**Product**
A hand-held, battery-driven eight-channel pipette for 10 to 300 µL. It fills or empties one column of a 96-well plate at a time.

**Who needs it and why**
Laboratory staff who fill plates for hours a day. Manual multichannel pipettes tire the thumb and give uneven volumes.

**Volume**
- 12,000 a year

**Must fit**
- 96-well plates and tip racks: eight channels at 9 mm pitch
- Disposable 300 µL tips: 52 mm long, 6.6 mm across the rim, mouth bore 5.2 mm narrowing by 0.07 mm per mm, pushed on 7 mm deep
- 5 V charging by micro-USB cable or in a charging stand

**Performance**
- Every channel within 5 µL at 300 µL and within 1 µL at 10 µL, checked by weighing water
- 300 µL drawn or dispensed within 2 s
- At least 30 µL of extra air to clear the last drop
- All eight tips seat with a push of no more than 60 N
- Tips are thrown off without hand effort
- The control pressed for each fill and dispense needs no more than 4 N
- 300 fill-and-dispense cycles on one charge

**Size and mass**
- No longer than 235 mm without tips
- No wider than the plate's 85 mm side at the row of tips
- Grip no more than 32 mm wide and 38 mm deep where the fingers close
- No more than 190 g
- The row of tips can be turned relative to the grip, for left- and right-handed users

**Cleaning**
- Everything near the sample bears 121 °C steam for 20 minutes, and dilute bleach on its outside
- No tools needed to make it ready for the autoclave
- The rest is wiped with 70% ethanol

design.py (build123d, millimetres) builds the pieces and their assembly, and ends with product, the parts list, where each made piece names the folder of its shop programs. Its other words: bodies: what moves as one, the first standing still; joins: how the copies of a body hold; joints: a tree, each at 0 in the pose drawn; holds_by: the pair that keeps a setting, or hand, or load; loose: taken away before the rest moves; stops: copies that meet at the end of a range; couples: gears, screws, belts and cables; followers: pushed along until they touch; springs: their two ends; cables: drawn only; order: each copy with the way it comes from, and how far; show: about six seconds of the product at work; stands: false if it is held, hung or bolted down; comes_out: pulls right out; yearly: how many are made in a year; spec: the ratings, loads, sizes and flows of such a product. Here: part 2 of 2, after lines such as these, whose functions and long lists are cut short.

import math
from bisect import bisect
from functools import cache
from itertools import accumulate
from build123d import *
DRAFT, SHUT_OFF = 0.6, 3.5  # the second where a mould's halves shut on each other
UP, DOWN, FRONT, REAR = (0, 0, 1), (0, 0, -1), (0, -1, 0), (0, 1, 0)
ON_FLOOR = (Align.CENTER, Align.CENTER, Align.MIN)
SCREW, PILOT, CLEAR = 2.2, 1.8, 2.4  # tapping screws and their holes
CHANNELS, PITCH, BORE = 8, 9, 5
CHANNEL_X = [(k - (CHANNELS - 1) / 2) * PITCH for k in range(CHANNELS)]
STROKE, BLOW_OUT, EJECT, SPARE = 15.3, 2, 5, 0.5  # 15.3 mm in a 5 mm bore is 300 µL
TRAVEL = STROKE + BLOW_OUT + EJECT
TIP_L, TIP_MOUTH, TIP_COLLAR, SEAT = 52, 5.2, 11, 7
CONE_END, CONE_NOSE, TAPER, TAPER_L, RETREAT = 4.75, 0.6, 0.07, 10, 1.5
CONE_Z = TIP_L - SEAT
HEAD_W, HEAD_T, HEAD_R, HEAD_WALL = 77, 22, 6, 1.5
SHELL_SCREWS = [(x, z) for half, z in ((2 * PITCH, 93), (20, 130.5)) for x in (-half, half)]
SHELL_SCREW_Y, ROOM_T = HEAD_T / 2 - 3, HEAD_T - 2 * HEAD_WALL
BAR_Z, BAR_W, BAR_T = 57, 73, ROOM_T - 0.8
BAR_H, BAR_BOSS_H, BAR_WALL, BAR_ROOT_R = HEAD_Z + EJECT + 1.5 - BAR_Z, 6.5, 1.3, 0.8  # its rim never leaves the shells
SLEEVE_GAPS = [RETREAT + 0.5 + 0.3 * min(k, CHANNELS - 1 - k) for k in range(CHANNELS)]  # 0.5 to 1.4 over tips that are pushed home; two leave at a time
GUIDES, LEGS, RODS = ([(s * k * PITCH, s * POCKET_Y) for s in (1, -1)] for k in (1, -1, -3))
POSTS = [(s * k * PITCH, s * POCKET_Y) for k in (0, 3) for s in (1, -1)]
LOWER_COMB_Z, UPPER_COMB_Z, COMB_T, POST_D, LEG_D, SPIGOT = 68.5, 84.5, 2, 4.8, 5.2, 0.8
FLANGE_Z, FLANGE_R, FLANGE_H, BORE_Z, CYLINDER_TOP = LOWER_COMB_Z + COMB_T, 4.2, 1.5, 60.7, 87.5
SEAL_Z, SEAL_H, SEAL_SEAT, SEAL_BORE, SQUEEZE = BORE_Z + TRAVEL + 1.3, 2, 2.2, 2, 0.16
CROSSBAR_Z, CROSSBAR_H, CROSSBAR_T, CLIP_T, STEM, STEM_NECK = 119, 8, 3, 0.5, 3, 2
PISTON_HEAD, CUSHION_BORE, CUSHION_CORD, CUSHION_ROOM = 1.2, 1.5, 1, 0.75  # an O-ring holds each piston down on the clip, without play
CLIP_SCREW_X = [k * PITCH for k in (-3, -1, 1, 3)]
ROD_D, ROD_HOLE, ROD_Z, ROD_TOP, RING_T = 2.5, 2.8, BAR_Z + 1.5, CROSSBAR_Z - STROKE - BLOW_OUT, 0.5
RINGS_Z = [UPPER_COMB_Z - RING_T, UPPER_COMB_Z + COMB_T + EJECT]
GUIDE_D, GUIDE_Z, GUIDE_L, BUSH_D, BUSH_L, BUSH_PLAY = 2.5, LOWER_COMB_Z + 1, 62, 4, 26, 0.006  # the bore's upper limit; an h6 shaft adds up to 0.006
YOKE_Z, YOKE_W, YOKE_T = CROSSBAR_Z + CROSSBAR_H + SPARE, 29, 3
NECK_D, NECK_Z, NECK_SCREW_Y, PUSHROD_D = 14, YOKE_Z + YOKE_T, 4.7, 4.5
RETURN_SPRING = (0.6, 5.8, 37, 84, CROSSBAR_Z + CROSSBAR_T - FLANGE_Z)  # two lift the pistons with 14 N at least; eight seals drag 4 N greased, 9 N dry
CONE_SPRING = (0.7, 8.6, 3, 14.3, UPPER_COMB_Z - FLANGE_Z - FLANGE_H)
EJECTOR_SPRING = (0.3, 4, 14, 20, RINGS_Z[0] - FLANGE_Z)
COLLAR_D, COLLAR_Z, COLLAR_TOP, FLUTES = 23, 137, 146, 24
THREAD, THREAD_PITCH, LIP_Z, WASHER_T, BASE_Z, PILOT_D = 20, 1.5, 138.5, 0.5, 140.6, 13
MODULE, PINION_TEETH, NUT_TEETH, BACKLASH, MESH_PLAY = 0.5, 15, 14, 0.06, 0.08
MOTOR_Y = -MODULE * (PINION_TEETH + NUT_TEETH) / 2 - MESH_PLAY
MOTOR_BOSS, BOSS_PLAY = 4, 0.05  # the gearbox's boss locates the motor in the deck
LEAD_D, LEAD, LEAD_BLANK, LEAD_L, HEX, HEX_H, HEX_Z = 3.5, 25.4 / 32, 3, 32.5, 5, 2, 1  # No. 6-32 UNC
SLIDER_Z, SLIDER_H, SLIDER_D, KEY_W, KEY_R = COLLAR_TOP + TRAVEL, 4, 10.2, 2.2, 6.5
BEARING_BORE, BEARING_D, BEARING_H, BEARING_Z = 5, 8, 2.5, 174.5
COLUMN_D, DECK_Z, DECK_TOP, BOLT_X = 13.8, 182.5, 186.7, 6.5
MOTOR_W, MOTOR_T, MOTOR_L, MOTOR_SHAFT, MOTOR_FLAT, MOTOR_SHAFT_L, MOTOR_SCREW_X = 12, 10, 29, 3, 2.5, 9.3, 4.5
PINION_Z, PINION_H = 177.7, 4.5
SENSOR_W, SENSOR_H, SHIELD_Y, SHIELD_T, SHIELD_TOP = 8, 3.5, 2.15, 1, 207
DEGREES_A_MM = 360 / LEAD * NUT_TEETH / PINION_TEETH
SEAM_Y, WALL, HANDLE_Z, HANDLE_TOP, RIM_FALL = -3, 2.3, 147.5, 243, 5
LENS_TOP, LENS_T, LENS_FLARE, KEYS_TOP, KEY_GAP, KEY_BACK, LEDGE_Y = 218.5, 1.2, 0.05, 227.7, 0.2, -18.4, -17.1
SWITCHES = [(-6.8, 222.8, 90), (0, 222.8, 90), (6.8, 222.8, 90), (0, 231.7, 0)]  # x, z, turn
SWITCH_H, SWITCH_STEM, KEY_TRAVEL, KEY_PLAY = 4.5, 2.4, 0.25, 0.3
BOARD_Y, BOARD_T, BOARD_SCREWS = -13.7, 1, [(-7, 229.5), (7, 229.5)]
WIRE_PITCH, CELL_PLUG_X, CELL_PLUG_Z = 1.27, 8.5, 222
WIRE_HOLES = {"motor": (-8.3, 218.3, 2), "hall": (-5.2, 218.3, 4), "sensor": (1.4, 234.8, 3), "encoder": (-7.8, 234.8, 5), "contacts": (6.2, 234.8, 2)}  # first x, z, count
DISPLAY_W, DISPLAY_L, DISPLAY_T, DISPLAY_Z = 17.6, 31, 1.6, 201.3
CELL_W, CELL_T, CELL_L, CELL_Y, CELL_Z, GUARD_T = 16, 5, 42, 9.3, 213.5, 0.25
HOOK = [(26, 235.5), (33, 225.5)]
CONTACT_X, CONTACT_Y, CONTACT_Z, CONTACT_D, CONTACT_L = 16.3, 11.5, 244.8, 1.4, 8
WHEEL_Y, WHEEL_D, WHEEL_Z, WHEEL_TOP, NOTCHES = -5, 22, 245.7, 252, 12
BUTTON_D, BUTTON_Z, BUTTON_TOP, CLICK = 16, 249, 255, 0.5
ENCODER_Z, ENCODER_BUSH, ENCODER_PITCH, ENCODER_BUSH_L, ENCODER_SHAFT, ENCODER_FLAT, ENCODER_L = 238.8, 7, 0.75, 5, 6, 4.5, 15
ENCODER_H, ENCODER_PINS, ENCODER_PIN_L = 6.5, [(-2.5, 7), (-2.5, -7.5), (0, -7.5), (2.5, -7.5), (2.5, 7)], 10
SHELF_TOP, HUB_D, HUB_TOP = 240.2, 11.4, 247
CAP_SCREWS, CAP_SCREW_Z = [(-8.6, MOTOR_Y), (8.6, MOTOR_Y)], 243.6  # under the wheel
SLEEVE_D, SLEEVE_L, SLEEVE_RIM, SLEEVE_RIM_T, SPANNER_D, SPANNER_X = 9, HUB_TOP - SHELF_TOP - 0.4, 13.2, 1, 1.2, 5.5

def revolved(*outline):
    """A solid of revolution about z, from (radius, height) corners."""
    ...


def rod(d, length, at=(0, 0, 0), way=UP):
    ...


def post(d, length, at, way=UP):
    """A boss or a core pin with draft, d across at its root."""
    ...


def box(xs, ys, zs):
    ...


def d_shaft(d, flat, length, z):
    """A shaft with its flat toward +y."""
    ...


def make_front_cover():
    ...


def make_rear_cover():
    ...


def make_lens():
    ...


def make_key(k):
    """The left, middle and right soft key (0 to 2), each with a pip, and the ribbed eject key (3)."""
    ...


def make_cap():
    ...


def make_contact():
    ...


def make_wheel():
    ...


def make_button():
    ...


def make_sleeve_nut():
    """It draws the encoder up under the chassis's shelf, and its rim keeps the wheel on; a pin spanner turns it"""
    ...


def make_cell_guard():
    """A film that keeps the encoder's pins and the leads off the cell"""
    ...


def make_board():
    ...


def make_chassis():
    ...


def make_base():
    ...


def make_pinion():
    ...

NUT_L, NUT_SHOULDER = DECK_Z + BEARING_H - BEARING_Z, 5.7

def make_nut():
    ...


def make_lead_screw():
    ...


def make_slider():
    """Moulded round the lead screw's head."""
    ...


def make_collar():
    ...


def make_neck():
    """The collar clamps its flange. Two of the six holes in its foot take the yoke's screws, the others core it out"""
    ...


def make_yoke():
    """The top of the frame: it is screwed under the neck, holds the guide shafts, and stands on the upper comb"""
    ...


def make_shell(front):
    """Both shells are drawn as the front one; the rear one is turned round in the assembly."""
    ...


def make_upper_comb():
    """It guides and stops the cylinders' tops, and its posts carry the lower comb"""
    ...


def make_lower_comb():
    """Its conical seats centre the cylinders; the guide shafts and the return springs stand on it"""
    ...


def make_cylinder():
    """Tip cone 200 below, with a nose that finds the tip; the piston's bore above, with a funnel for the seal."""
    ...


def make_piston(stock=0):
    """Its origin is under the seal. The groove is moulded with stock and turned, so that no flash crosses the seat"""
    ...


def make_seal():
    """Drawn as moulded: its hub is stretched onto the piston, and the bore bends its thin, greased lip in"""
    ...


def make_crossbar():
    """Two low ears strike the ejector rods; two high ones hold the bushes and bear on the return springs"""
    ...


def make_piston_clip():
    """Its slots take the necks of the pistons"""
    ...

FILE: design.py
PUSHROD_L, PUSHROD_HOLE = SLIDER_Z - CROSSBAR_Z - CROSSBAR_H, 8.3


def make_pushrod():
    """A screw draws its foot tight onto the crossbar"""
    r, top = PUSHROD_D / 2, PUSHROD_L
    with BuildPart() as pushrod:
        add(revolved((0, 0), (r, 0), (r, top - 0.5), (r - 0.5, top), (0, top)))
        add(rod(PILOT, PUSHROD_HOLE), mode=Mode.SUBTRACT)
    return pushrod.part


def make_bush():
    with BuildPart() as bush:
        Cylinder(BUSH_D / 2, BUSH_L, align=ON_FLOOR)
        chamfer(bush.edges().filter_by(GeomType.CIRCLE), 0.2)
        add(rod(GUIDE_D + BUSH_PLAY, BUSH_L), mode=Mode.SUBTRACT)
    return bush.part


def make_ejector_bar():
    with BuildPart() as bar:
        with BuildSketch():
            RectangleRounded(BAR_W, BAR_T, HEAD_R - HEAD_WALL)
        extrude(amount=BAR_H, taper=-DRAFT)
        chamfer(bar.faces().sort_by(Axis.Z)[0].edges(), 0.7)
        with BuildSketch(Plane.XY.offset(ROD_Z - BAR_Z)):
            RectangleRounded(BAR_W - 2 * BAR_WALL, BAR_T - 2 * BAR_WALL, HEAD_R - HEAD_WALL - BAR_WALL)
        extrude(amount=BAR_H, taper=-DRAFT, mode=Mode.SUBTRACT)
        fillet(bar.faces().filter_by(Plane.XY).sort_by(Axis.Z)[1].edges(), BAR_ROOT_R)
        add([post(4.9, BAR_BOSS_H - 1, (x, y, 1)) for x, y in RODS])
        for x, gap in zip(CHANNEL_X, SLEEVE_GAPS):
            end = TIP_L + gap - BAR_Z
            with Locations((x, 0)):
                add(revolved((0, end), (3.75, end), (3.8, -1.5), (4.2, 0), (0, 0)))
                add(post(6.15, 7, (0, 0, 2), DOWN), mode=Mode.SUBTRACT)
        add([rod(ROD_D - 0.025, BAR_H, (x, y, ROD_Z - BAR_Z)) for x, y in RODS], mode=Mode.SUBTRACT)
    return bar.part


ROD_L, RING_GROOVE = ROD_TOP - ROD_Z, 1.9


def ejector_rod_outline():
    r = ROD_D / 2
    return [(0, 0), (r - 0.2, 0), (r, 0.4), (r, ROD_L - 0.2), (r - 0.2, ROD_L), (0, ROD_L)]


def make_ejector_rod():
    """Two E-clips end its travel; without them the bar and its rods pull out for washing"""
    with BuildPart() as pin:
        add(revolved(*ejector_rod_outline()))
        with Locations(*[(0, 0, z - ROD_Z) for z in (RINGS_Z[0] - 0.05, RINGS_Z[1])]):
            add(revolved((RING_GROOVE / 2, 0), (2, 0), (2, RING_T + 0.05), (RING_GROOVE / 2, RING_T + 0.05)), mode=Mode.SUBTRACT)
    return pin.part


def make_tip():
    """Tip 200, long enough for 300 µL."""
    collar = TIP_L - TIP_COLLAR
    with BuildPart() as tip:
        add(revolved((0.25, 0), (0.55, 0), (2.3, 19), (2.8, collar), (3.2, collar), (3.3, TIP_L), (TIP_MOUTH / 2, TIP_L),
                     ((TIP_MOUTH - TAPER * TAPER_L) / 2, TIP_L - TAPER_L), (1.85, 19)))
    return tip.part


def make_spring(wire, outside, coils, free, fitted):
    with BuildPart() as spring:
        Cylinder(outside / 2, fitted, align=ON_FLOOR)
        Cylinder(outside / 2 - wire, fitted, align=ON_FLOOR, mode=Mode.SUBTRACT)
    return spring.part


# ---------------------------------------------------------------- bought parts

def make_screw(d, length, head, high, point):
    with BuildPart() as screw:
        add(revolved((0, -length), (0.2 if point > 1 else d / 2 - point, -length), (d / 2, point - length), (d / 2, 0), (head / 2, 0), (head / 2, high / 2), (head / 3, high), (0, high)))
        with Locations((0, 0, high)):
            Box(head / 2, head / 8, high, mode=Mode.SUBTRACT)
            Box(head / 8, head / 2, high, mode=Mode.SUBTRACT)
    return screw.part


def make_ring(bore, outside, high):
    with BuildPart() as ring:
        Cylinder(outside / 2, high, align=ON_FLOOR)
        Cylinder(bore / 2, high, align=ON_FLOOR, mode=Mode.SUBTRACT)
    return ring.part


def make_e_clip():
    with BuildPart() as clip:
        add(make_ring(RING_GROOVE, 4.5, RING_T))
        add(box((0, 3), (-0.8, 0.8), (0, RING_T)), mode=Mode.SUBTRACT)
    return clip.part


def make_cushion():
    with BuildPart() as ring:
        Torus((CUSHION_BORE + CUSHION_CORD) / 2, CUSHION_CORD / 2)
    return ring.part


def make_guide_shaft():
    with BuildPart() as shaft:
        Cylinder(GUIDE_D / 2, GUIDE_L, align=ON_FLOOR)
        chamfer(shaft.edges().filter_by(GeomType.CIRCLE), 0.2)
    return shaft.part


def make_motor():
    """Gearbox, can and Hall encoder, standing on the gearbox's face."""
    with BuildPart() as motor:
        Box(MOTOR_W, MOTOR_T, 9, align=ON_FLOOR)
        add(rod(MOTOR_W, MOTOR_L) & box((-9, 9), (-MOTOR_T / 2, MOTOR_T / 2), (9, MOTOR_L)))
        add([rod(MOTOR_BOSS, 0.8, way=DOWN), rod(5, 2.5, (0, 0, MOTOR_L)), rod(7.6, 2.5, (0, 0, MOTOR_L + 2.5))])
        with Locations((0, 0, MOTOR_L + 0.5)):
            Box(MOTOR_W, MOTOR_T, 1, align=ON_FLOOR)
        add([rod(MOTOR_SHAFT + 0.06, 6, (0, 0, -1)), rod(1.6, 2, (-MOTOR_SCREW_X, 0, 0)), rod(1.6, 2, (MOTOR_SCREW_X, 0, 0))], mode=Mode.SUBTRACT)
    return motor.part


def make_motor_shaft():
    with BuildPart() as shaft:
        add([d_shaft(MOTOR_SHAFT, MOTOR_FLAT, MOTOR_SHAFT_L - 1, -MOTOR_SHAFT_L), rod(MOTOR_SHAFT, 5.9, (0, 0, -1))])
    return shaft.part


def make_encoder():
    with BuildPart() as encoder:
        add([box((-6, 6), (-6.6, 6.6), (-ENCODER_H, 0)), rod(ENCODER_BUSH, ENCODER_BUSH_L)])
        for x, y in ENCODER_PINS:
            add([box((x - 0.4, x + 0.4), (y - 0.2, y + 0.2), (-ENCODER_PIN_L, -4.8)), box((x - 0.4, x + 0.4), (0.8 * y, y), (-5.2, -4.8))])
        add([box((s * 5.3, s * 5.9), (-1, 1), (-9.5, -6)) for s in (-1, 1)])
        add(rod(5.1, 10, (0, 0, -3)), mode=Mode.SUBTRACT)
    return encoder.part


def make_encoder_shaft():
    shoulder, flat = ENCODER_BUSH_L + CLICK + 0.05, ENCODER_L - 7
    with BuildPart() as shaft:
        add([rod(5, shoulder + 2.4, (0, 0, -2.4)), rod(ENCODER_SHAFT, flat - shoulder, (0, 0, shoulder)), d_shaft(ENCODER_SHAFT, ENCODER_FLAT, ENCODER_L - flat, flat)])
    return shaft.part


def make_switch():
    with BuildPart() as switch:
        Box(4.5, 4.5, 2.5, align=ON_FLOOR)
        with GridLocations(5.2, 3, 2, 2):
            Box(1.2, 0.6, 0.3, align=ON_FLOOR)
        add(rod(SWITCH_STEM + 0.1, 2, (0, 0, 1)), mode=Mode.SUBTRACT)
    return switch.part


def make_switch_stem():
    with BuildPart() as stem:
        add(rod(SWITCH_STEM, SWITCH_H - 1 - KEY_TRAVEL, (0, 0, 1 + KEY_TRAVEL)))
    return stem.part


def make_display():
    with BuildPart() as display:
        Box(DISPLAY_W, DISPLAY_L, DISPLAY_T, align=ON_FLOOR)
        add(box((-4.5, 4.5), (-DISPLAY_L / 2 - 4, 0), (0, 0.15)))  # its flex tail
    return display.part


def make_cell():
    with BuildPart() as cell:
        Box(CELL_W, CELL_T, CELL_L)
        fillet(cell.edges().filter_by(Axis.Z), 2)
    return cell.part


def make_home_sensor():
    """A fork whose beam the lead screw's tip clears at zero volume."""
    with BuildPart() as sensor:
        add(box((-SENSOR_W / 2, SENSOR_W / 2), (-1.5, 5.5), (0, SENSOR_H)))
        add(box((-2, 2), (-2, 2.5), (0, SENSOR_H)), mode=Mode.SUBTRACT)
    return sensor.part


def facing(x, y, z, turn=0):
    """A place whose own z points to the front."""
    return Location((x, y, z), (90, 0, turn))


if __name__ == "__main__":
    cylinder, piston, seal, cushion, tip, cone_spring = make_cylinder(), make_piston(), make_seal(), make_cushion(), make_tip(), make_spring(*CONE_SPRING)
    ejector_rod, ejector_spring, e_clip, contact, switch, stem = make_ejector_rod(), make_spring(*EJECTOR_SPRING), make_e_clip(), make_contact(), make_switch(), make_switch_stem()
    short_screw, screw, long_screw = (make_screw(SCREW, length, 4.2, 1.8, 1.8) for length in (6.5, 9.5, 16))
    guide_shaft, bush, return_spring = make_guide_shaft(), make_bush(), make_spring(*RETURN_SPRING)
    motor_screw, inner_ring, outer_ring = make_screw(1.6, 3, 3.2, 1.3, 0.2), make_ring(BEARING_BORE, 6, BEARING_H), make_ring(6.1, BEARING_D, BEARING_H)
    assembly = Compound(children=[
        Location() * make_base(),  # Base-1
        Location() * make_chassis(),  # Chassis-1
        Location() * make_front_cover(),  # Front cover-1
        Location() * make_rear_cover(),  # Rear cover-1
        Location() * make_cap(),  # Cap-1
        *[Location((x, y, CAP_SCREW_Z)) * screw for x, y in CAP_SCREWS],  # Cap screw
        Location() * make_lens(),  # Lens-1
        Location() * make_key(0),  # Left key-1
        Location() * make_key(1),  # Middle key-1
        Location() * make_key(2),  # Right key-1
        Location() * make_key(3),  # Eject key-1
        Location((0, WHEEL_Y, WHEEL_Z)) * make_wheel(),  # Wheel-1
        Location((0, WHEEL_Y, BUTTON_Z)) * make_button(),  # Button-1
        *[Location((s * CONTACT_X, CONTACT_Y, CONTACT_Z), (0, s * 90, 0)) * contact for s in (-1, 1)],  # Contact
        Location((0, WHEEL_Y, ENCODER_Z)) * make_encoder(),  # Encoder-1
        Location((0, WHEEL_Y, ENCODER_Z)) * make_encoder_shaft(),  # Encoder shaft-1
        Location((0, WHEEL_Y, HUB_TOP - SLEEVE_L)) * make_sleeve_nut(),  # Sleeve nut-1
        facing(0, BOARD_Y, 0) * make_board(),  # Board-1
        facing(0, BOARD_Y - BOARD_T, DISPLAY_Z) * make_display(),  # Display-1
        *[facing(x, BOARD_Y - BOARD_T, z, turn) * switch for x, z, turn in SWITCHES],  # Switch
        *[facing(x, BOARD_Y - BOARD_T, z, turn) * stem for x, z, turn in SWITCHES],  # Switch stem
        *[facing(x, BOARD_Y - BOARD_T, z) * short_screw for x, z in BOARD_SCREWS],  # Board screw
        Location((0, CELL_Y - CELL_T / 2, CELL_Z)) * make_cell(),  # Cell-1
        facing(0, CELL_Y - CELL_T, CELL_Z) * make_cell_guard(),  # Cell guard-1
        Location((0, MOTOR_Y, DECK_TOP)) * make_motor(),  # Motor-1
        Location((0, MOTOR_Y, DECK_TOP)) * make_motor_shaft(),  # Motor shaft-1
        *[Location((s * MOTOR_SCREW_X, MOTOR_Y, DECK_Z + BEARING_H), (180, 0, 0)) * motor_screw for s in (-1, 1)],  # Motor screw
        Location((0, MOTOR_Y, PINION_Z)) * make_pinion(),  # Pinion-1
        Location((0, 0, BEARING_Z)) * make_nut(),  # Drive nut-1
        *[Location((0, 0, z)) * inner_ring for z in (BEARING_Z, DECK_Z)],  # Bearing inner ring
        *[Location((0, 0, z)) * outer_ring for z in (BEARING_Z, DECK_Z)],  # Bearing outer ring
        Location((0, 0, SLIDER_Z + HEX_Z)) * make_lead_screw(),  # Lead screw-1
        Location((0, 0, SLIDER_Z)) * make_slider(),  # Slider-1
        *[Location((s * BOLT_X, 0, DECK_TOP)) * screw for s in (-1, 1)],  # Deck screw
        Location((0, 0, DECK_TOP)) * make_home_sensor(),  # Home sensor-1
        Location((0, 0, COLLAR_Z)) * make_collar(),  # Collar-1
        Location((0, 0, LIP_Z)) * make_ring(NECK_D + 0.2, 18, WASHER_T),  # Slip washer-1
        Location() * make_neck(),  # Neck-1
        Location((0, 0, YOKE_Z)) * make_yoke(),  # Yoke-1
        *[Location((0, s * NECK_SCREW_Y, YOKE_Z), (180, 0, 0)) * screw for s in (-1, 1)],  # Neck screw
        *[Location((x, y, UPPER_COMB_Z), (180, 0, 0)) * screw for x, y in LEGS],  # Leg screw
        *[Location((x, y, LOWER_COMB_Z), (180, 0, 0)) * screw for x, y in POSTS],  # Comb screw
        Location() * make_shell(True),  # Front shell-1
        Location((0, 0, 0), (0, 0, 180)) * make_shell(False),  # Rear shell-1
        *[Location((x, SHELL_SCREW_Y, z), (-90, 0, 0)) * long_screw for x, z in SHELL_SCREWS],  # Shell screw
        Location((0, 0, UPPER_COMB_Z)) * make_upper_comb(),  # Upper comb-1
        Location((0, 0, LOWER_COMB_Z)) * make_lower_comb(),  # Lower comb-1
        *[Location((x, y, GUIDE_Z)) * guide_shaft for x, y in GUIDES],  # Guide shaft
        *[Location((x, y, FLANGE_Z)) * return_spring for x, y in GUIDES],  # Return spring
        Location((0, 0, CROSSBAR_Z + CROSSBAR_H)) * make_pushrod(),  # Pushrod-1
        Location((0, 0, CROSSBAR_Z)) * make_crossbar(),  # Crossbar-1
        *[Location((x, y, CROSSBAR_Z + CROSSBAR_H - BUSH_L)) * bush for x, y in GUIDES],  # Bush
        Location((0, 0, CROSSBAR_Z - CLIP_T)) * make_piston_clip(),  # Piston clip-1
        *[Location((x, 0, CROSSBAR_Z - CLIP_T), (180, 0, 0)) * short_screw for x in CLIP_SCREW_X],  # Clip screw
        Location((0, 0, CROSSBAR_Z - CLIP_T), (180, 0, 0)) * long_screw,  # Pushrod screw-1
        *[Location((x, 0, CROSSBAR_Z + PISTON_HEAD + CUSHION_ROOM / 2)) * cushion for x in CHANNEL_X],  # Cushion ring
        *[Location((x, 0, SEAL_Z)) * piston for x in CHANNEL_X],  # Piston
        *[Location((x, 0, SEAL_Z)) * seal for x in CHANNEL_X],  # Lip seal
        *[Location((x, 0, CONE_Z)) * cylinder for x in CHANNEL_X],  # Cylinder
        *[Location((x, 0, FLANGE_Z + FLANGE_H)) * cone_spring for x in CHANNEL_X],  # Cone spring
        Location((0, 0, BAR_Z)) * make_ejector_bar(),  # Ejector bar-1
        *[Location((x, y, ROD_Z)) * ejector_rod for x, y in RODS],  # Ejector rod
        *[Location((x, y, FLANGE_Z)) * ejector_spring for x, y in RODS],  # Ejector spring
        *[Location((x, y, z), (0, 0, math.copysign(90, -y))) * e_clip for x, y in RODS for z in RINGS_Z],  # E-clip
        *[Location((x, 0, 0)) * tip for x in CHANNEL_X],  # Tip
    ])


def made(folder, material, finish, **more):
    return {"folder": folder, "material": material, "finish": finish, **more}


def copies(name, count):
    return [f"{name}-{k + 1}" for k in range(count)]


def put(names, way=None, travel=20):
    return {"put": [names] if isinstance(names, str) else names, **({"from": way, "travel": travel} if way else {})}


def wire(finish, start, way, row, hole, *between, d=0.7):
    """A lead from a part to its hole in the board."""
    x, z, _ = WIRE_HOLES[row]
    return {"d": d, "finish": finish, "through": [["handle", start, way], *[["handle", *point] for point in between], ["handle", [x + hole * WIRE_PITCH, BOARD_Y, z], FRONT]]}


WHITE, BLACK = "white plastic", "black plastic"
MOTOR = "micro metal gear motor N30, wound for 3.7 V, 30:1, 1200 rpm, 25 N mm at 1.25 A, stall 50 N mm at 2.4 A, Hall encoder"
ENCODER = "rotary encoder 11 mm, 20 detents, 20 pulses, shaft 15, push switch"
SWITCH = "tactile switch 4.5 x 4.5 x 4.5, surface mount, sealed, 3.5 N"
BEARING = "miniature ball bearing MR85ZZ 5 x 8 x 2.5"
KEYS = ["Left key", "Middle key", "Right key", "Eject key"]
EACH = range(1, CHANNELS + 1)
MOTOR_END = DECK_TOP + MOTOR_L + 1.5
KEY_CURVE = [[0, 0.6], [0.15, 3.5], [0.21, 2], [KEY_TRAVEL, 3.8]]

product = {
    "name": "Eight-channel electronic pipette, 10-300 µL",
    "yearly": 12000,
    "pieces": {
        "Front cover": made("front_cover", "PC-ABS", WHITE),
        "Rear cover": made("rear_cover", "PC-ABS", WHITE),
        "Cap": made("cap", "PC-ABS", WHITE),
        "Lens": made("lens", "PC", "#14100e smoked translucent plastic"),
        **{key: made(key.lower().replace(" ", "_"), "PC-ABS", WHITE) for key in KEYS},
        "Wheel": made("wheel", "acetal (POM)", "#26262a plastic"),
        "Button": made("button", "acetal (POM)", "#f59410 plastic"),
        "Contact": made("contact", "brass C260", "gold"),
        "Sleeve nut": made("sleeve_nut", "brass C360", "brass", threads=[{"male": False, "d": ENCODER_BUSH, "pitch": ENCODER_PITCH, "from": [0, 0, 0], "to": [0, 0, SLEEVE_L + SLEEVE_RIM_T]}]),
        "Cell guard": made("cell_guard", "PC", BLACK),
        "Board": made("board", "FR4", "green"),
        "Chassis": made("chassis", "PA6-GF30", BLACK),
        "Base": made("base", "PA6-GF30", "dark grey plastic", threads=[{"male": True, "d": THREAD, "pitch": THREAD_PITCH, "from": [0, 0, BASE_Z], "to": [0, 0, COLLAR_TOP]}]),
        "Pinion": made("pinion", "acetal (POM)", WHITE),
        "Drive nut": made("drive_nut", "brass C360", "brass", threads=[{"male": False, "d": LEAD_D, "pitch": LEAD, "from": [0, 0, 0], "to": [0, 0, NUT_L]}]),
        "Lead screw": made("lead_screw", "stainless steel 304", "stainless steel", threads=[{"male": True, "d": LEAD_D, "pitch": LEAD, "from": [0, 0, HEX_H + 1], "to": [0, 0, HEX_H + LEAD_L]}]),
        "Slider": made("slider", "acetal (POM)", WHITE),
        "Collar": made("collar", "PP-GF30", WHITE, threads=[{"male": False, "d": THREAD, "pitch": THREAD_PITCH, "from": [0, 0, LIP_Z - COLLAR_Z], "to": [0, 0, COLLAR_TOP - COLLAR_Z]}]),
        "Neck": made("neck", "PP-GF30", WHITE),
        "Front shell": made("front_shell", "PP", WHITE),
        "Rear shell": made("rear_shell", "PP", WHITE),
        "Yoke": made("yoke", "PP-GF30", BLACK),
        "Upper comb": made("upper_comb", "PP-GF30", BLACK),
        "Lower comb": made("lower_comb", "PP-GF30", BLACK),
        "Pushrod": made("pushrod", "PP-GF30", BLACK),
        "Crossbar": made("crossbar", "PP-GF30", BLACK),
        "Bush": made("bush", "brass C360", "brass"),
        "Piston clip": made("piston_clip", "stainless spring steel 301", "stainless steel"),
        "Piston": made("piston", "PEI", "#c98a2b plastic"),
        "Lip seal": made("lip_seal", "silicone", "black rubber"),  # 50 Shore A with PFPE grease; EPDM won't fill so thin a lip
        "Cylinder": made("cylinder", "PVDF", BLACK),
        "Ejector bar": made("ejector_bar", "PP-GF30", BLACK),
        "Ejector rod": made("ejector_rod", "stainless steel 304", "stainless steel"),
        **{name: made(name.lower().replace(" ", "_"), "stainless spring steel 301", "stainless steel") for name in ("Return spring", "Cone spring", "Ejector spring")},
        "Tip": {"bought": "pipette tip 300 µL, mouth 5.2, 52 long", "material": "PP medical", "finish": "clear", "grams": 0.35},  # a consumable that the pipette only holds
        "Motor": {"bought": MOTOR, "material": "steel", "finish": "zinc steel", "grams": 13,
                  "threads": [{"male": False, "d": 1.6, "pitch": 0.35, "from": [x, 0, 0], "to": [x, 0, 2]} for x in (-MOTOR_SCREW_X, MOTOR_SCREW_X)]},
        "Motor shaft": {"bought": MOTOR, "material": "steel", "finish": "steel", "grams": 0.8},
        "Encoder": {"bought": ENCODER, "material": "zinc steel", "finish": "zinc steel", "grams": 4.5,
                    "threads": [{"male": True, "d": ENCODER_BUSH, "pitch": ENCODER_PITCH, "from": [0, 0, 0.5], "to": [0, 0, ENCODER_BUSH_L]}]},
        "Encoder shaft": {"bought": ENCODER, "material": "aluminium", "finish": "aluminium", "grams": 1},
        "Switch": {"bought": SWITCH, "material": "pa6", "finish": BLACK, "grams": 0.12},
        "Switch stem": {"bought": SWITCH, "material": "pom", "finish": "grey plastic", "grams": 0.02},
        "Bearing inner ring": {"bought": BEARING, "material": "bearing steel", "finish": "steel", "grams": 0.15},
        "Bearing outer ring": {"bought": BEARING, "material": "bearing steel", "finish": "steel", "grams": 0.25},
        "Display": {"bought": "colour TFT display 1.14 inch, 135 x 240, 3 V 0.06 W, lit, solder flex", "material": "glass", "finish": "black glass", "grams": 1.8},
        "Cell": {"bought": "lithium polymer pouch cell 501640, 3.7 V, 300 mAh, 5 C, with protection board, thermistor and plug on a 60 mm lead", "material": "foil pouch, lithium polymer", "finish": "silver foil", "grams": 6.5},
        "Home sensor": {"bought": "slotted optical sensor, gap 4, 3 V, with leads", "material": "pa6", "finish": BLACK, "grams": 0.2},
        "Guide shaft": {"bought": "ground stainless shaft 2.5 h6 x 62", "material": "stainless steel 420", "finish": "stainless steel", "grams": 2.4},
        "Slip washer": {"bought": "ptfe washer 14.2 x 18 x 0.5", "material": "PTFE", "finish": WHITE, "grams": 0.1},  # the head swivels on it without dragging the collar
        "Cushion ring": {"bought": "ORING 1.5x1", "material": "rubber EPDM", "finish": "black rubber"},
        "E-clip": {"bought": "DIN6799 1.9", "finish": "stainless steel"},
        "Motor screw": {"bought": "ISO7045 M1.6x3"},
        "Board screw": {"bought": "TAPPING 2.2x6.5"},
        **{f"{name} screw": {"bought": "TAPPING 2.2x9.5"} for name in ("Deck", "Cap")},
        **{f"{name} screw": {"bought": "TAPPING 2.2x9.5", "finish": "stainless steel"} for name in ("Neck", "Leg", "Comb")},
        "Clip screw": {"bought": "TAPPING 2.2x6.5", "finish": "stainless steel"},
        "Pushrod screw": {"bought": "TAPPING 2.2x16", "finish": "stainless steel"},
        "Shell screw": {"bought": "TAPPING 2.2x16", "finish": "stainless steel"},
    },
    "bodies": {
        "handle": [],
        "pinion": ["Motor shaft-1", "Pinion-1"],
        "nut": ["Drive nut-1", *copies("Bearing inner ring", 2)],
        "screw": ["Lead screw-1", "Slider-1"],
        "wheel": ["Wheel-1"],
        "button": ["Button-1", "Encoder shaft-1"],
        **{key.lower(): [f"{key}-1", f"Switch stem-{k + 1}"] for k, key in enumerate(KEYS)},
        "collar": ["Collar-1", "Slip washer-1"],
        "head": ["Neck-1", "Yoke-1", "Front shell-1", "Rear shell-1", "Upper comb-1", "Lower comb-1", *copies("Shell screw", 4), *copies("Neck screw", 2), *copies("Leg screw", 2),
                 *copies("Comb screw", 4), *copies("Guide shaft", 2), *copies("Return spring", 2), *copies("Cone spring", CHANNELS), *copies("Ejector spring", 2)],
        "pistons": ["Crossbar-1", "Pushrod-1", *copies("Bush", 2), "Piston clip-1", *copies("Clip screw", 4), "Pushrod screw-1",
                    *copies("Piston", CHANNELS), *copies("Cushion ring", CHANNELS), *copies("Lip seal", CHANNELS)],
        "ejector": ["Ejector bar-1", *copies("Ejector rod", 2), *copies("E-clip", 4)],
        **{f"cone {k}": [f"Cylinder-{k}"] for k in EACH},
        **{f"tip {k}": [f"Tip-{k}"] for k in EACH},
    },
    "joins": [
        ["Front cover-1", "Rear cover-1", "snap"], ["Lens-1", "Front cover-1", "glue"], ["Home sensor-1", "Chassis-1", "glue"],
        ["Display-1", "Board-1", "glue"], ["Cell-1", "Rear cover-1", "glue"], ["Cell guard-1", "Cell-1", "glue"],  # adhesive tape; the display's flex is soldered as well
        ["Sleeve nut-1", "Encoder-1", "glue"], *[[name, "Motor-1", "glue"] for name in copies("Motor screw", 2)],  # threadlocker in the threads
        *[[name, "Cap-1", "press"] for name in copies("Contact", 2)], *[[name, "Board-1", "solder"] for name in copies("Switch", 4)],
        *[[f"{key}-1", f"Switch stem-{k + 1}", "press"] for k, key in enumerate(KEYS)],
        ["Button-1", "Encoder shaft-1", "press"], ["Pinion-1", "Motor shaft-1", "press"], ["Slider-1", "Lead screw-1", "overmould"],
        ["Bearing outer ring-2", "Chassis-1", "press"], *[[name, "Drive nut-1", "press"] for name in copies("Bearing inner ring", 2)],
        *[[name, "Crossbar-1", "press"] for name in copies("Bush", 2)], *[[name, "Ejector bar-1", "press"] for name in copies("Ejector rod", 2)],
        ["Guide shaft-1", "Lower comb-1", "press"], ["Guide shaft-1", "Yoke-1", "press"],
    ],
    "joints": [
        {"name": "motor", "type": "hinge", "on": "handle", "moves": "pinion", "at": [0, MOTOR_Y, DECK_TOP], "axis": DOWN, "range": [-SPARE * DEGREES_A_MM, TRAVEL * DEGREES_A_MM]},
        {"name": "nut", "type": "hinge", "on": "handle", "moves": "nut", "at": [0, 0, DECK_Z], "axis": UP},
        {"name": "screw", "type": "slide", "on": "handle", "moves": "screw", "at": [0, 0, SLIDER_Z], "axis": DOWN, "range": [-SPARE, TRAVEL]},
        {"name": "wheel", "type": "hinge", "on": "handle", "moves": "wheel", "at": [0, WHEEL_Y, WHEEL_Z], "axis": UP},
        {"name": "button", "type": "slide", "on": "wheel", "moves": "button", "at": [0, WHEEL_Y, BUTTON_TOP], "axis": DOWN, "range": [0, CLICK]},
        *[{"name": key.lower(), "type": "slide", "on": "handle", "moves": key.lower(), "at": [x, KEY_BACK, z], "axis": REAR, "range": [0, KEY_TRAVEL]} for key, (x, z, _) in zip(KEYS, SWITCHES)],
        {"name": "collar", "type": "screw", "on": "handle", "moves": "collar", "at": [0, 0, BASE_Z], "axis": DOWN, "pitch": THREAD_PITCH, "range": [0, 1320], "comes_out": True},
        {"name": "swivel", "type": "hinge", "on": "collar", "moves": "head", "at": [0, 0, BASE_Z], "axis": UP, "holds_by": ["Slip washer-1", "Neck-1"]},
        {"name": "pistons", "type": "slide", "on": "head", "moves": "pistons", "at": [0, 0, CROSSBAR_Z], "axis": DOWN, "range": [-SPARE, TRAVEL]},
        {"name": "ejector", "type": "slide", "on": "head", "moves": "ejector", "at": [0, 0, BAR_Z], "axis": DOWN, "range": [0, EJECT]},
        *[{"name": f"cone {k}", "type": "slide", "on": "head", "moves": f"cone {k}", "at": [x, 0, FLANGE_Z], "axis": UP, "range": [0, RETREAT]} for k, x in zip(EACH, CHANNEL_X)],
        *[{"name": f"tip {k}", "type": "slide", "on": f"cone {k}", "moves": f"tip {k}", "at": [x, 0, TIP_L], "axis": DOWN, "range": [0, SEAT + 5], "loose": True,
           "holds_by": [f"Tip-{k}", f"Cylinder-{k}"]} for k, x in zip(EACH, CHANNEL_X)],
    ],
    "couples": [
        {"follows": "nut", "drive": "motor", "ratio": PINION_TEETH / NUT_TEETH, "between": ["Drive nut-1", "Pinion-1"]},
        {"follows": "screw", "drive": "nut", "ratio": LEAD / 360, "between": ["Lead screw-1", "Drive nut-1"]},
    ],
    "followers": [
        {"joint": "pistons", "between": ["Pushrod-1", "Slider-1"], "toward": -1},
        {"joint": "ejector", "between": ["Ejector rod-1", "Crossbar-1"], "toward": -1},
        *[{"joint": f"tip {k}", "between": [f"Tip-{k}", "Ejector bar-1"], "toward": -1} for k in EACH],  # nothing draws a tip back on: it sticks on its taper until the bar strips it
    ],
    "stops": [
        {"joint": "screw", "at": -SPARE, "between": ["Slider-1", "Base-1"]}, {"joint": "screw", "at": TRAVEL, "between": ["Slider-1", "Neck-1"]},
        {"joint": "pistons", "at": -SPARE, "between": ["Crossbar-1", "Yoke-1"]},
        {"joint": "ejector", "at": 0, "between": ["E-clip-1", "Upper comb-1"]}, {"joint": "ejector", "at": EJECT, "between": ["E-clip-2", "Upper comb-1"]},
        *[{"joint": f"cone {k}", "at": at, "between": [f"Cylinder-{k}", comb]} for k in EACH for at, comb in ((0, "Lower comb-1"), (RETREAT, "Upper comb-1"))],
    ],
    "springs": [
        *[{"copy": f"Return spring-{k + 1}", "from": ["head", [x, y, FLANGE_Z]], "to": ["pistons", [x, y, CROSSBAR_Z + CROSSBAR_T]]} for k, (x, y) in enumerate(GUIDES)],
        *[{"copy": f"Ejector spring-{k + 1}", "from": ["head", [x, y, FLANGE_Z]], "to": ["ejector", [x, y, RINGS_Z[0]]]} for k, (x, y) in enumerate(RODS)],
        *[{"copy": f"Cone spring-{k}", "from": [f"cone {k}", [x, 0, FLANGE_Z + FLANGE_H]], "to": ["head", [x, 0, UPPER_COMB_Z]]} for k, x in zip(EACH, CHANNEL_X)],
    ],
    "cables": [
        *[wire(colour, [-5.5 + 1.1 * k, MOTOR_Y - 4.3, MOTOR_END], UP, *hole)
          for k, (colour, *hole) in enumerate((("red pvc", "motor", 0), ("black pvc", "motor", 1), *[("grey pvc", "hall", n) for n in range(4)]))],
        *[wire("grey pvc", [SENSOR_W / 2, k - 1, DECK_TOP + 3], [1, 0, 0], "sensor", k, ([6.5, k - 1, DECK_TOP + 6], UP), ([5, k - 1, MOTOR_END + 4], UP),
               ([3.8, MOTOR_Y, MOTOR_END + 8 - 0.8 * k], FRONT), *[([3.4 + 0.45 * k, -13 + 0.7 * (k % 2), z], UP) for z in (ENCODER_Z - 11, ENCODER_Z - 4.6)]) for k in range(3)],
        *[wire("grey pvc", [x, WHEEL_Y + y, ENCODER_Z - ENCODER_PIN_L], DOWN, "encoder", k, ([-3.6, -12.6, ENCODER_Z - 8 + 0.7 * k], UP)) for k, (x, y) in enumerate(ENCODER_PINS)],
        *[wire(colour, [s * (CONTACT_X - CONTACT_L), CONTACT_Y, CONTACT_Z], [-s, 0, 0], "contacts", k, ([s * 7, 9, HANDLE_TOP - 2], DOWN),
               ([2 * k + 5, 5, ENCODER_Z - 2], [1, 0, 0]), ([10.2, 0, ENCODER_Z - 7 - k], FRONT), ([10.2, -10, ENCODER_Z - 7 - k], FRONT))
          for k, (s, colour) in enumerate(((-1, "red pvc"), (1, "black pvc")))],
        *[{"d": 0.8, "finish": colour, "through": [["handle", [4 + k, CELL_Y - 2, CELL_Z + CELL_L / 2], UP], ["handle", [9.5, 3, CELL_PLUG_Z + 8 + k], DOWN],
                                                   ["handle", [10.2, -8, CELL_PLUG_Z + 1.5 * k], FRONT], ["handle", [CELL_PLUG_X, BOARD_Y + 1, CELL_PLUG_Z + 1.5 * k], [-1, 0, 0]]]}
          for k, colour in ((-1, "red pvc"), (0, "white pvc"), (1, "black pvc"))],
    ],
    "order": [
        {"group": "crossbar", "steps": [
            put("Crossbar-1"), put(copies("Cushion ring", CHANNELS), DOWN, 5), put(copies("Piston", CHANNELS), DOWN, 6), put("Piston clip-1", REAR, 12), put(copies("Bush", 2), DOWN, 10),
            put(copies("Clip screw", 4), DOWN, 40), put("Pushrod-1", UP, 5), put("Pushrod screw-1", DOWN, 55), put(copies("Lip seal", CHANNELS), DOWN, 5)]},
        {"group": "ejector", "steps": [put("Ejector bar-1"), put(copies("Ejector rod", 2), UP, 10)]},
        {"group": "head", "steps": [
            put("Neck-1"), put("Slip washer-1", DOWN, 10), put("Collar-1", DOWN, 22), put("Yoke-1", DOWN, 10), put(copies("Neck screw", 2), DOWN, 55), put("@crossbar", DOWN, 85),
            put("Upper comb-1", DOWN, 10), put(copies("Leg screw", 2), DOWN, 25), put(copies("Guide shaft", 2), DOWN, 65), put(copies("Return spring", 2), DOWN, 55),
            put(copies("Cone spring", CHANNELS), DOWN, 30), *[put(name, DOWN, 20) for name in copies("Cylinder", CHANNELS)], put("Lower comb-1", DOWN, 32), put(copies("Comb screw", 4), DOWN, 35),
            put("Ejector spring-1", REAR, 8), put("Ejector spring-2", FRONT, 8), put("@ejector", DOWN, 60), put(["E-clip-1", "E-clip-2"], REAR, 8), put(["E-clip-3", "E-clip-4"], FRONT, 8),
            put("Front shell-1", FRONT, 25), put("Rear shell-1", REAR, 25), put(copies("Shell screw", 4), REAR)]},
        {"group": "screw", "steps": [put("Lead screw-1"), put("Slider-1", DOWN, 5)]},  # the screw lies in the slider's mould
        {"group": "board", "steps": [put("Board-1"), put([*copies("Switch", 4), *copies("Switch stem", 4)], FRONT, 5), put("Display-1", FRONT, 5)]},
        {"group": "back", "steps": [put("Rear cover-1"), put("Cell-1", FRONT), put("Cell guard-1", FRONT)]},
        {"group": "cap", "steps": [put("Cap-1"), put("Contact-1", (-1, 0, 0), 10), put("Contact-2", (1, 0, 0), 10)]},
        put("Chassis-1"), {"put": ["Motor-1", "Motor shaft-1"], "path": [[0, 0, MOTOR_SHAFT_L + 0.2], [0, -25, 0]]}, put(copies("Motor screw", 2), DOWN, 10),
        put(["Bearing outer ring-2", "Bearing inner ring-2"], DOWN, 10), put("Pinion-1", DOWN, 8), put("Drive nut-1", DOWN, 12),
        put(["Bearing outer ring-1", "Bearing inner ring-1"], DOWN, 5), put("Base-1", DOWN, 12), {"put": copies("Deck screw", 2), "path": [[0, 0, 22], [0, 20, 0]]},
        put("@screw", DOWN, 65),  # the motor winds it in
        put("Home sensor-1", REAR, 10), put(["Encoder-1", "Encoder shaft-1"], REAR), put("@board", FRONT, 10), put(copies("Board screw", 2), FRONT, 12),
        put("@back", REAR, 25), put("Front cover-1", FRONT, 25),  # the cell is plugged in at the board's edge between these two steps
        put("@cap", UP, 30), put(copies("Cap screw", 2), UP, 14), put("Wheel-1", UP, 12), put("Sleeve nut-1", UP, 16), put("Button-1", UP, 8),

        put("Eject key-1", FRONT, 8), put([f"{key}-1" for key in KEYS[:3]], FRONT, 8), put("Lens-1", FRONT, 10), put("@head", DOWN, 30), put(copies("Tip", CHANNELS), DOWN, 10),
    ],
    "show": [
        {"light": True, "seconds": 0.7}, {"move": {"wheel": 90}, "seconds": 1.3}, {"move": {"button": CLICK}, "seconds": 0.2}, {"move": {"button": 0}, "seconds": 0.2},
        {"move": {"middle key": KEY_TRAVEL}, "seconds": 0.2}, {"move": {"middle key": 0}, "seconds": 0.2},
        {"move": {"motor": (STROKE + BLOW_OUT) * DEGREES_A_MM}, "seconds": 1.3, "steady": True}, {"move": {"eject key": KEY_TRAVEL}, "seconds": 0.2}, {"move": {"eject key": 0}, "seconds": 0.2},
        {"move": {"motor": TRAVEL * DEGREES_A_MM}, "seconds": 0.5, "steady": True}, {"move": {f"tip {k}": SEAT + 5 for k in EACH}, "seconds": 0.6},
    ],
    "stands": False,
    "spec": {
        "size": [HEAD_W, None, BUTTON_TOP], "grams": 170, "volts": 3.7, "watts": 4.5,
        "mates": [["Cylinder-1", "tip cone 200"], ["Cylinder-1", "pitch 9"], ["Tip-1", "tip 200"]],
        "wetted": [*copies("Tip", CHANNELS), *copies("Cylinder", CHANNELS), "Ejector bar-1", "Front shell-1", "Rear shell-1", "Neck-1", "Collar-1"],
        "meets": ["water", "ethanol", "bleach", "autoclave"], "range_c": [15, 121],  # only the unscrewed head is autoclaved
        "flows": [{"of": "air", "in": [CHANNEL_X[0], 0, 1], "out": [CHANNEL_X[0], 0, BORE_Z + 10], "bore": 0.5}],
        "work": [{"drive": "motor", "by": "motor", "out": "pistons", "travel": TRAVEL + SPARE, "newtons": 50, "rated": 25}],
        "loads": [{"on": "Cylinder-1", "newtons": 20, "way": UP, "at": [CHANNEL_X[0], 0, CONE_Z]}, {"on": "Cap-1", "newtons": 30, "way": UP, "at": [0, *HOOK[0]]}],
        "acts": [
            {"act": "volume dial", "joint": "wheel", "from": 0, "to": 36, "grip": "Wheel-1", "at": [WHEEL_D / 2 - 0.15, WHEEL_Y, WHEEL_TOP - 1.5], "hold": "Rear cover-1",
             "by": ["detent of the bought encoder"], "curve": [[0, 2], [5, 12], [13, -3], [18, 2], [23, 12], [31, -3], [36, 2]], "source": "usual for such encoders"},
            {"act": "key press to fill or dispense", "joint": "middle key", "from": 0, "to": KEY_TRAVEL, "grip": "Middle key-1", "at": [0, -21, SWITCHES[1][1]], "hold": "Rear cover-1",
             "by": ["snap dome of the bought switch"], "curve": KEY_CURVE, "source": "usual for such switches"},
            {"act": "tip on", "joint": "tip 1", "from": SEAT + 5, "to": 0, "grip": "Tip-1", "at": [CHANNEL_X[0], -3.2, TIP_L - 9], "hold": "Front shell-1",
             "by": [["Tip-1", "Cylinder-1"]], "curve": [[12, 0], [0.6, 0], [0.3, 2.5], [0, 5]], "source": "worked"},
            {"act": "seat a tip against its cone spring", "joint": "cone 1", "from": 0, "to": RETREAT, "grip": "Tip-1", "at": [CHANNEL_X[0], -3.2, TIP_L - 9], "hold": "Front shell-1",
             "by": ["Cone spring-1", ["Lip seal-1", "Cylinder-1"]], "curve": [[0, 3.5], [RETREAT, 5.9]], "source": "worked"},
            {"act": "click to confirm the volume", "joint": "button", "from": 0, "to": CLICK, "grip": "Button-1", "at": [0, WHEEL_Y, BUTTON_TOP], "hold": "Rear cover-1",
             "by": ["push switch of the bought encoder"], "curve": [[0, 1], [0.3, 5], [0.42, 3], [0.5, 5.5]], "source": "usual for such encoders"},
            {"act": "press the eject key", "joint": "eject key", "from": 0, "to": KEY_TRAVEL, "grip": "Eject key-1", "at": [0, -21, SWITCHES[3][1]], "hold": "Rear cover-1",
             "by": ["snap dome of the bought switch"], "curve": KEY_CURVE, "source": "usual for such switches"},
            {"act": "pull a tip off", "joint": "tip 8", "from": 0, "to": SEAT + 5, "grip": "Tip-8", "at": [CHANNEL_X[-1], -3.2, TIP_L - 9], "hold": "Front shell-1",
             "by": [["Tip-8", "Cylinder-8"]], "curve": [[0, 4], [0.3, 2], [0.6, 0], [12, 0]], "source": "worked"},
            {"act": "unscrew the head", "joint": "collar", "from": 0, "to": 1320, "grip": "Collar-1", "at": [COLLAR_D / 2, 0, COLLAR_Z + 5], "hold": "Rear cover-1",
             "by": [["Collar-1", "Base-1"], ["Collar-1", "Slip washer-1"]], "curve": [[0, 400], [15, 60], [40, 15], [1320, 10]], "source": "worked"},
        ],
    },
}
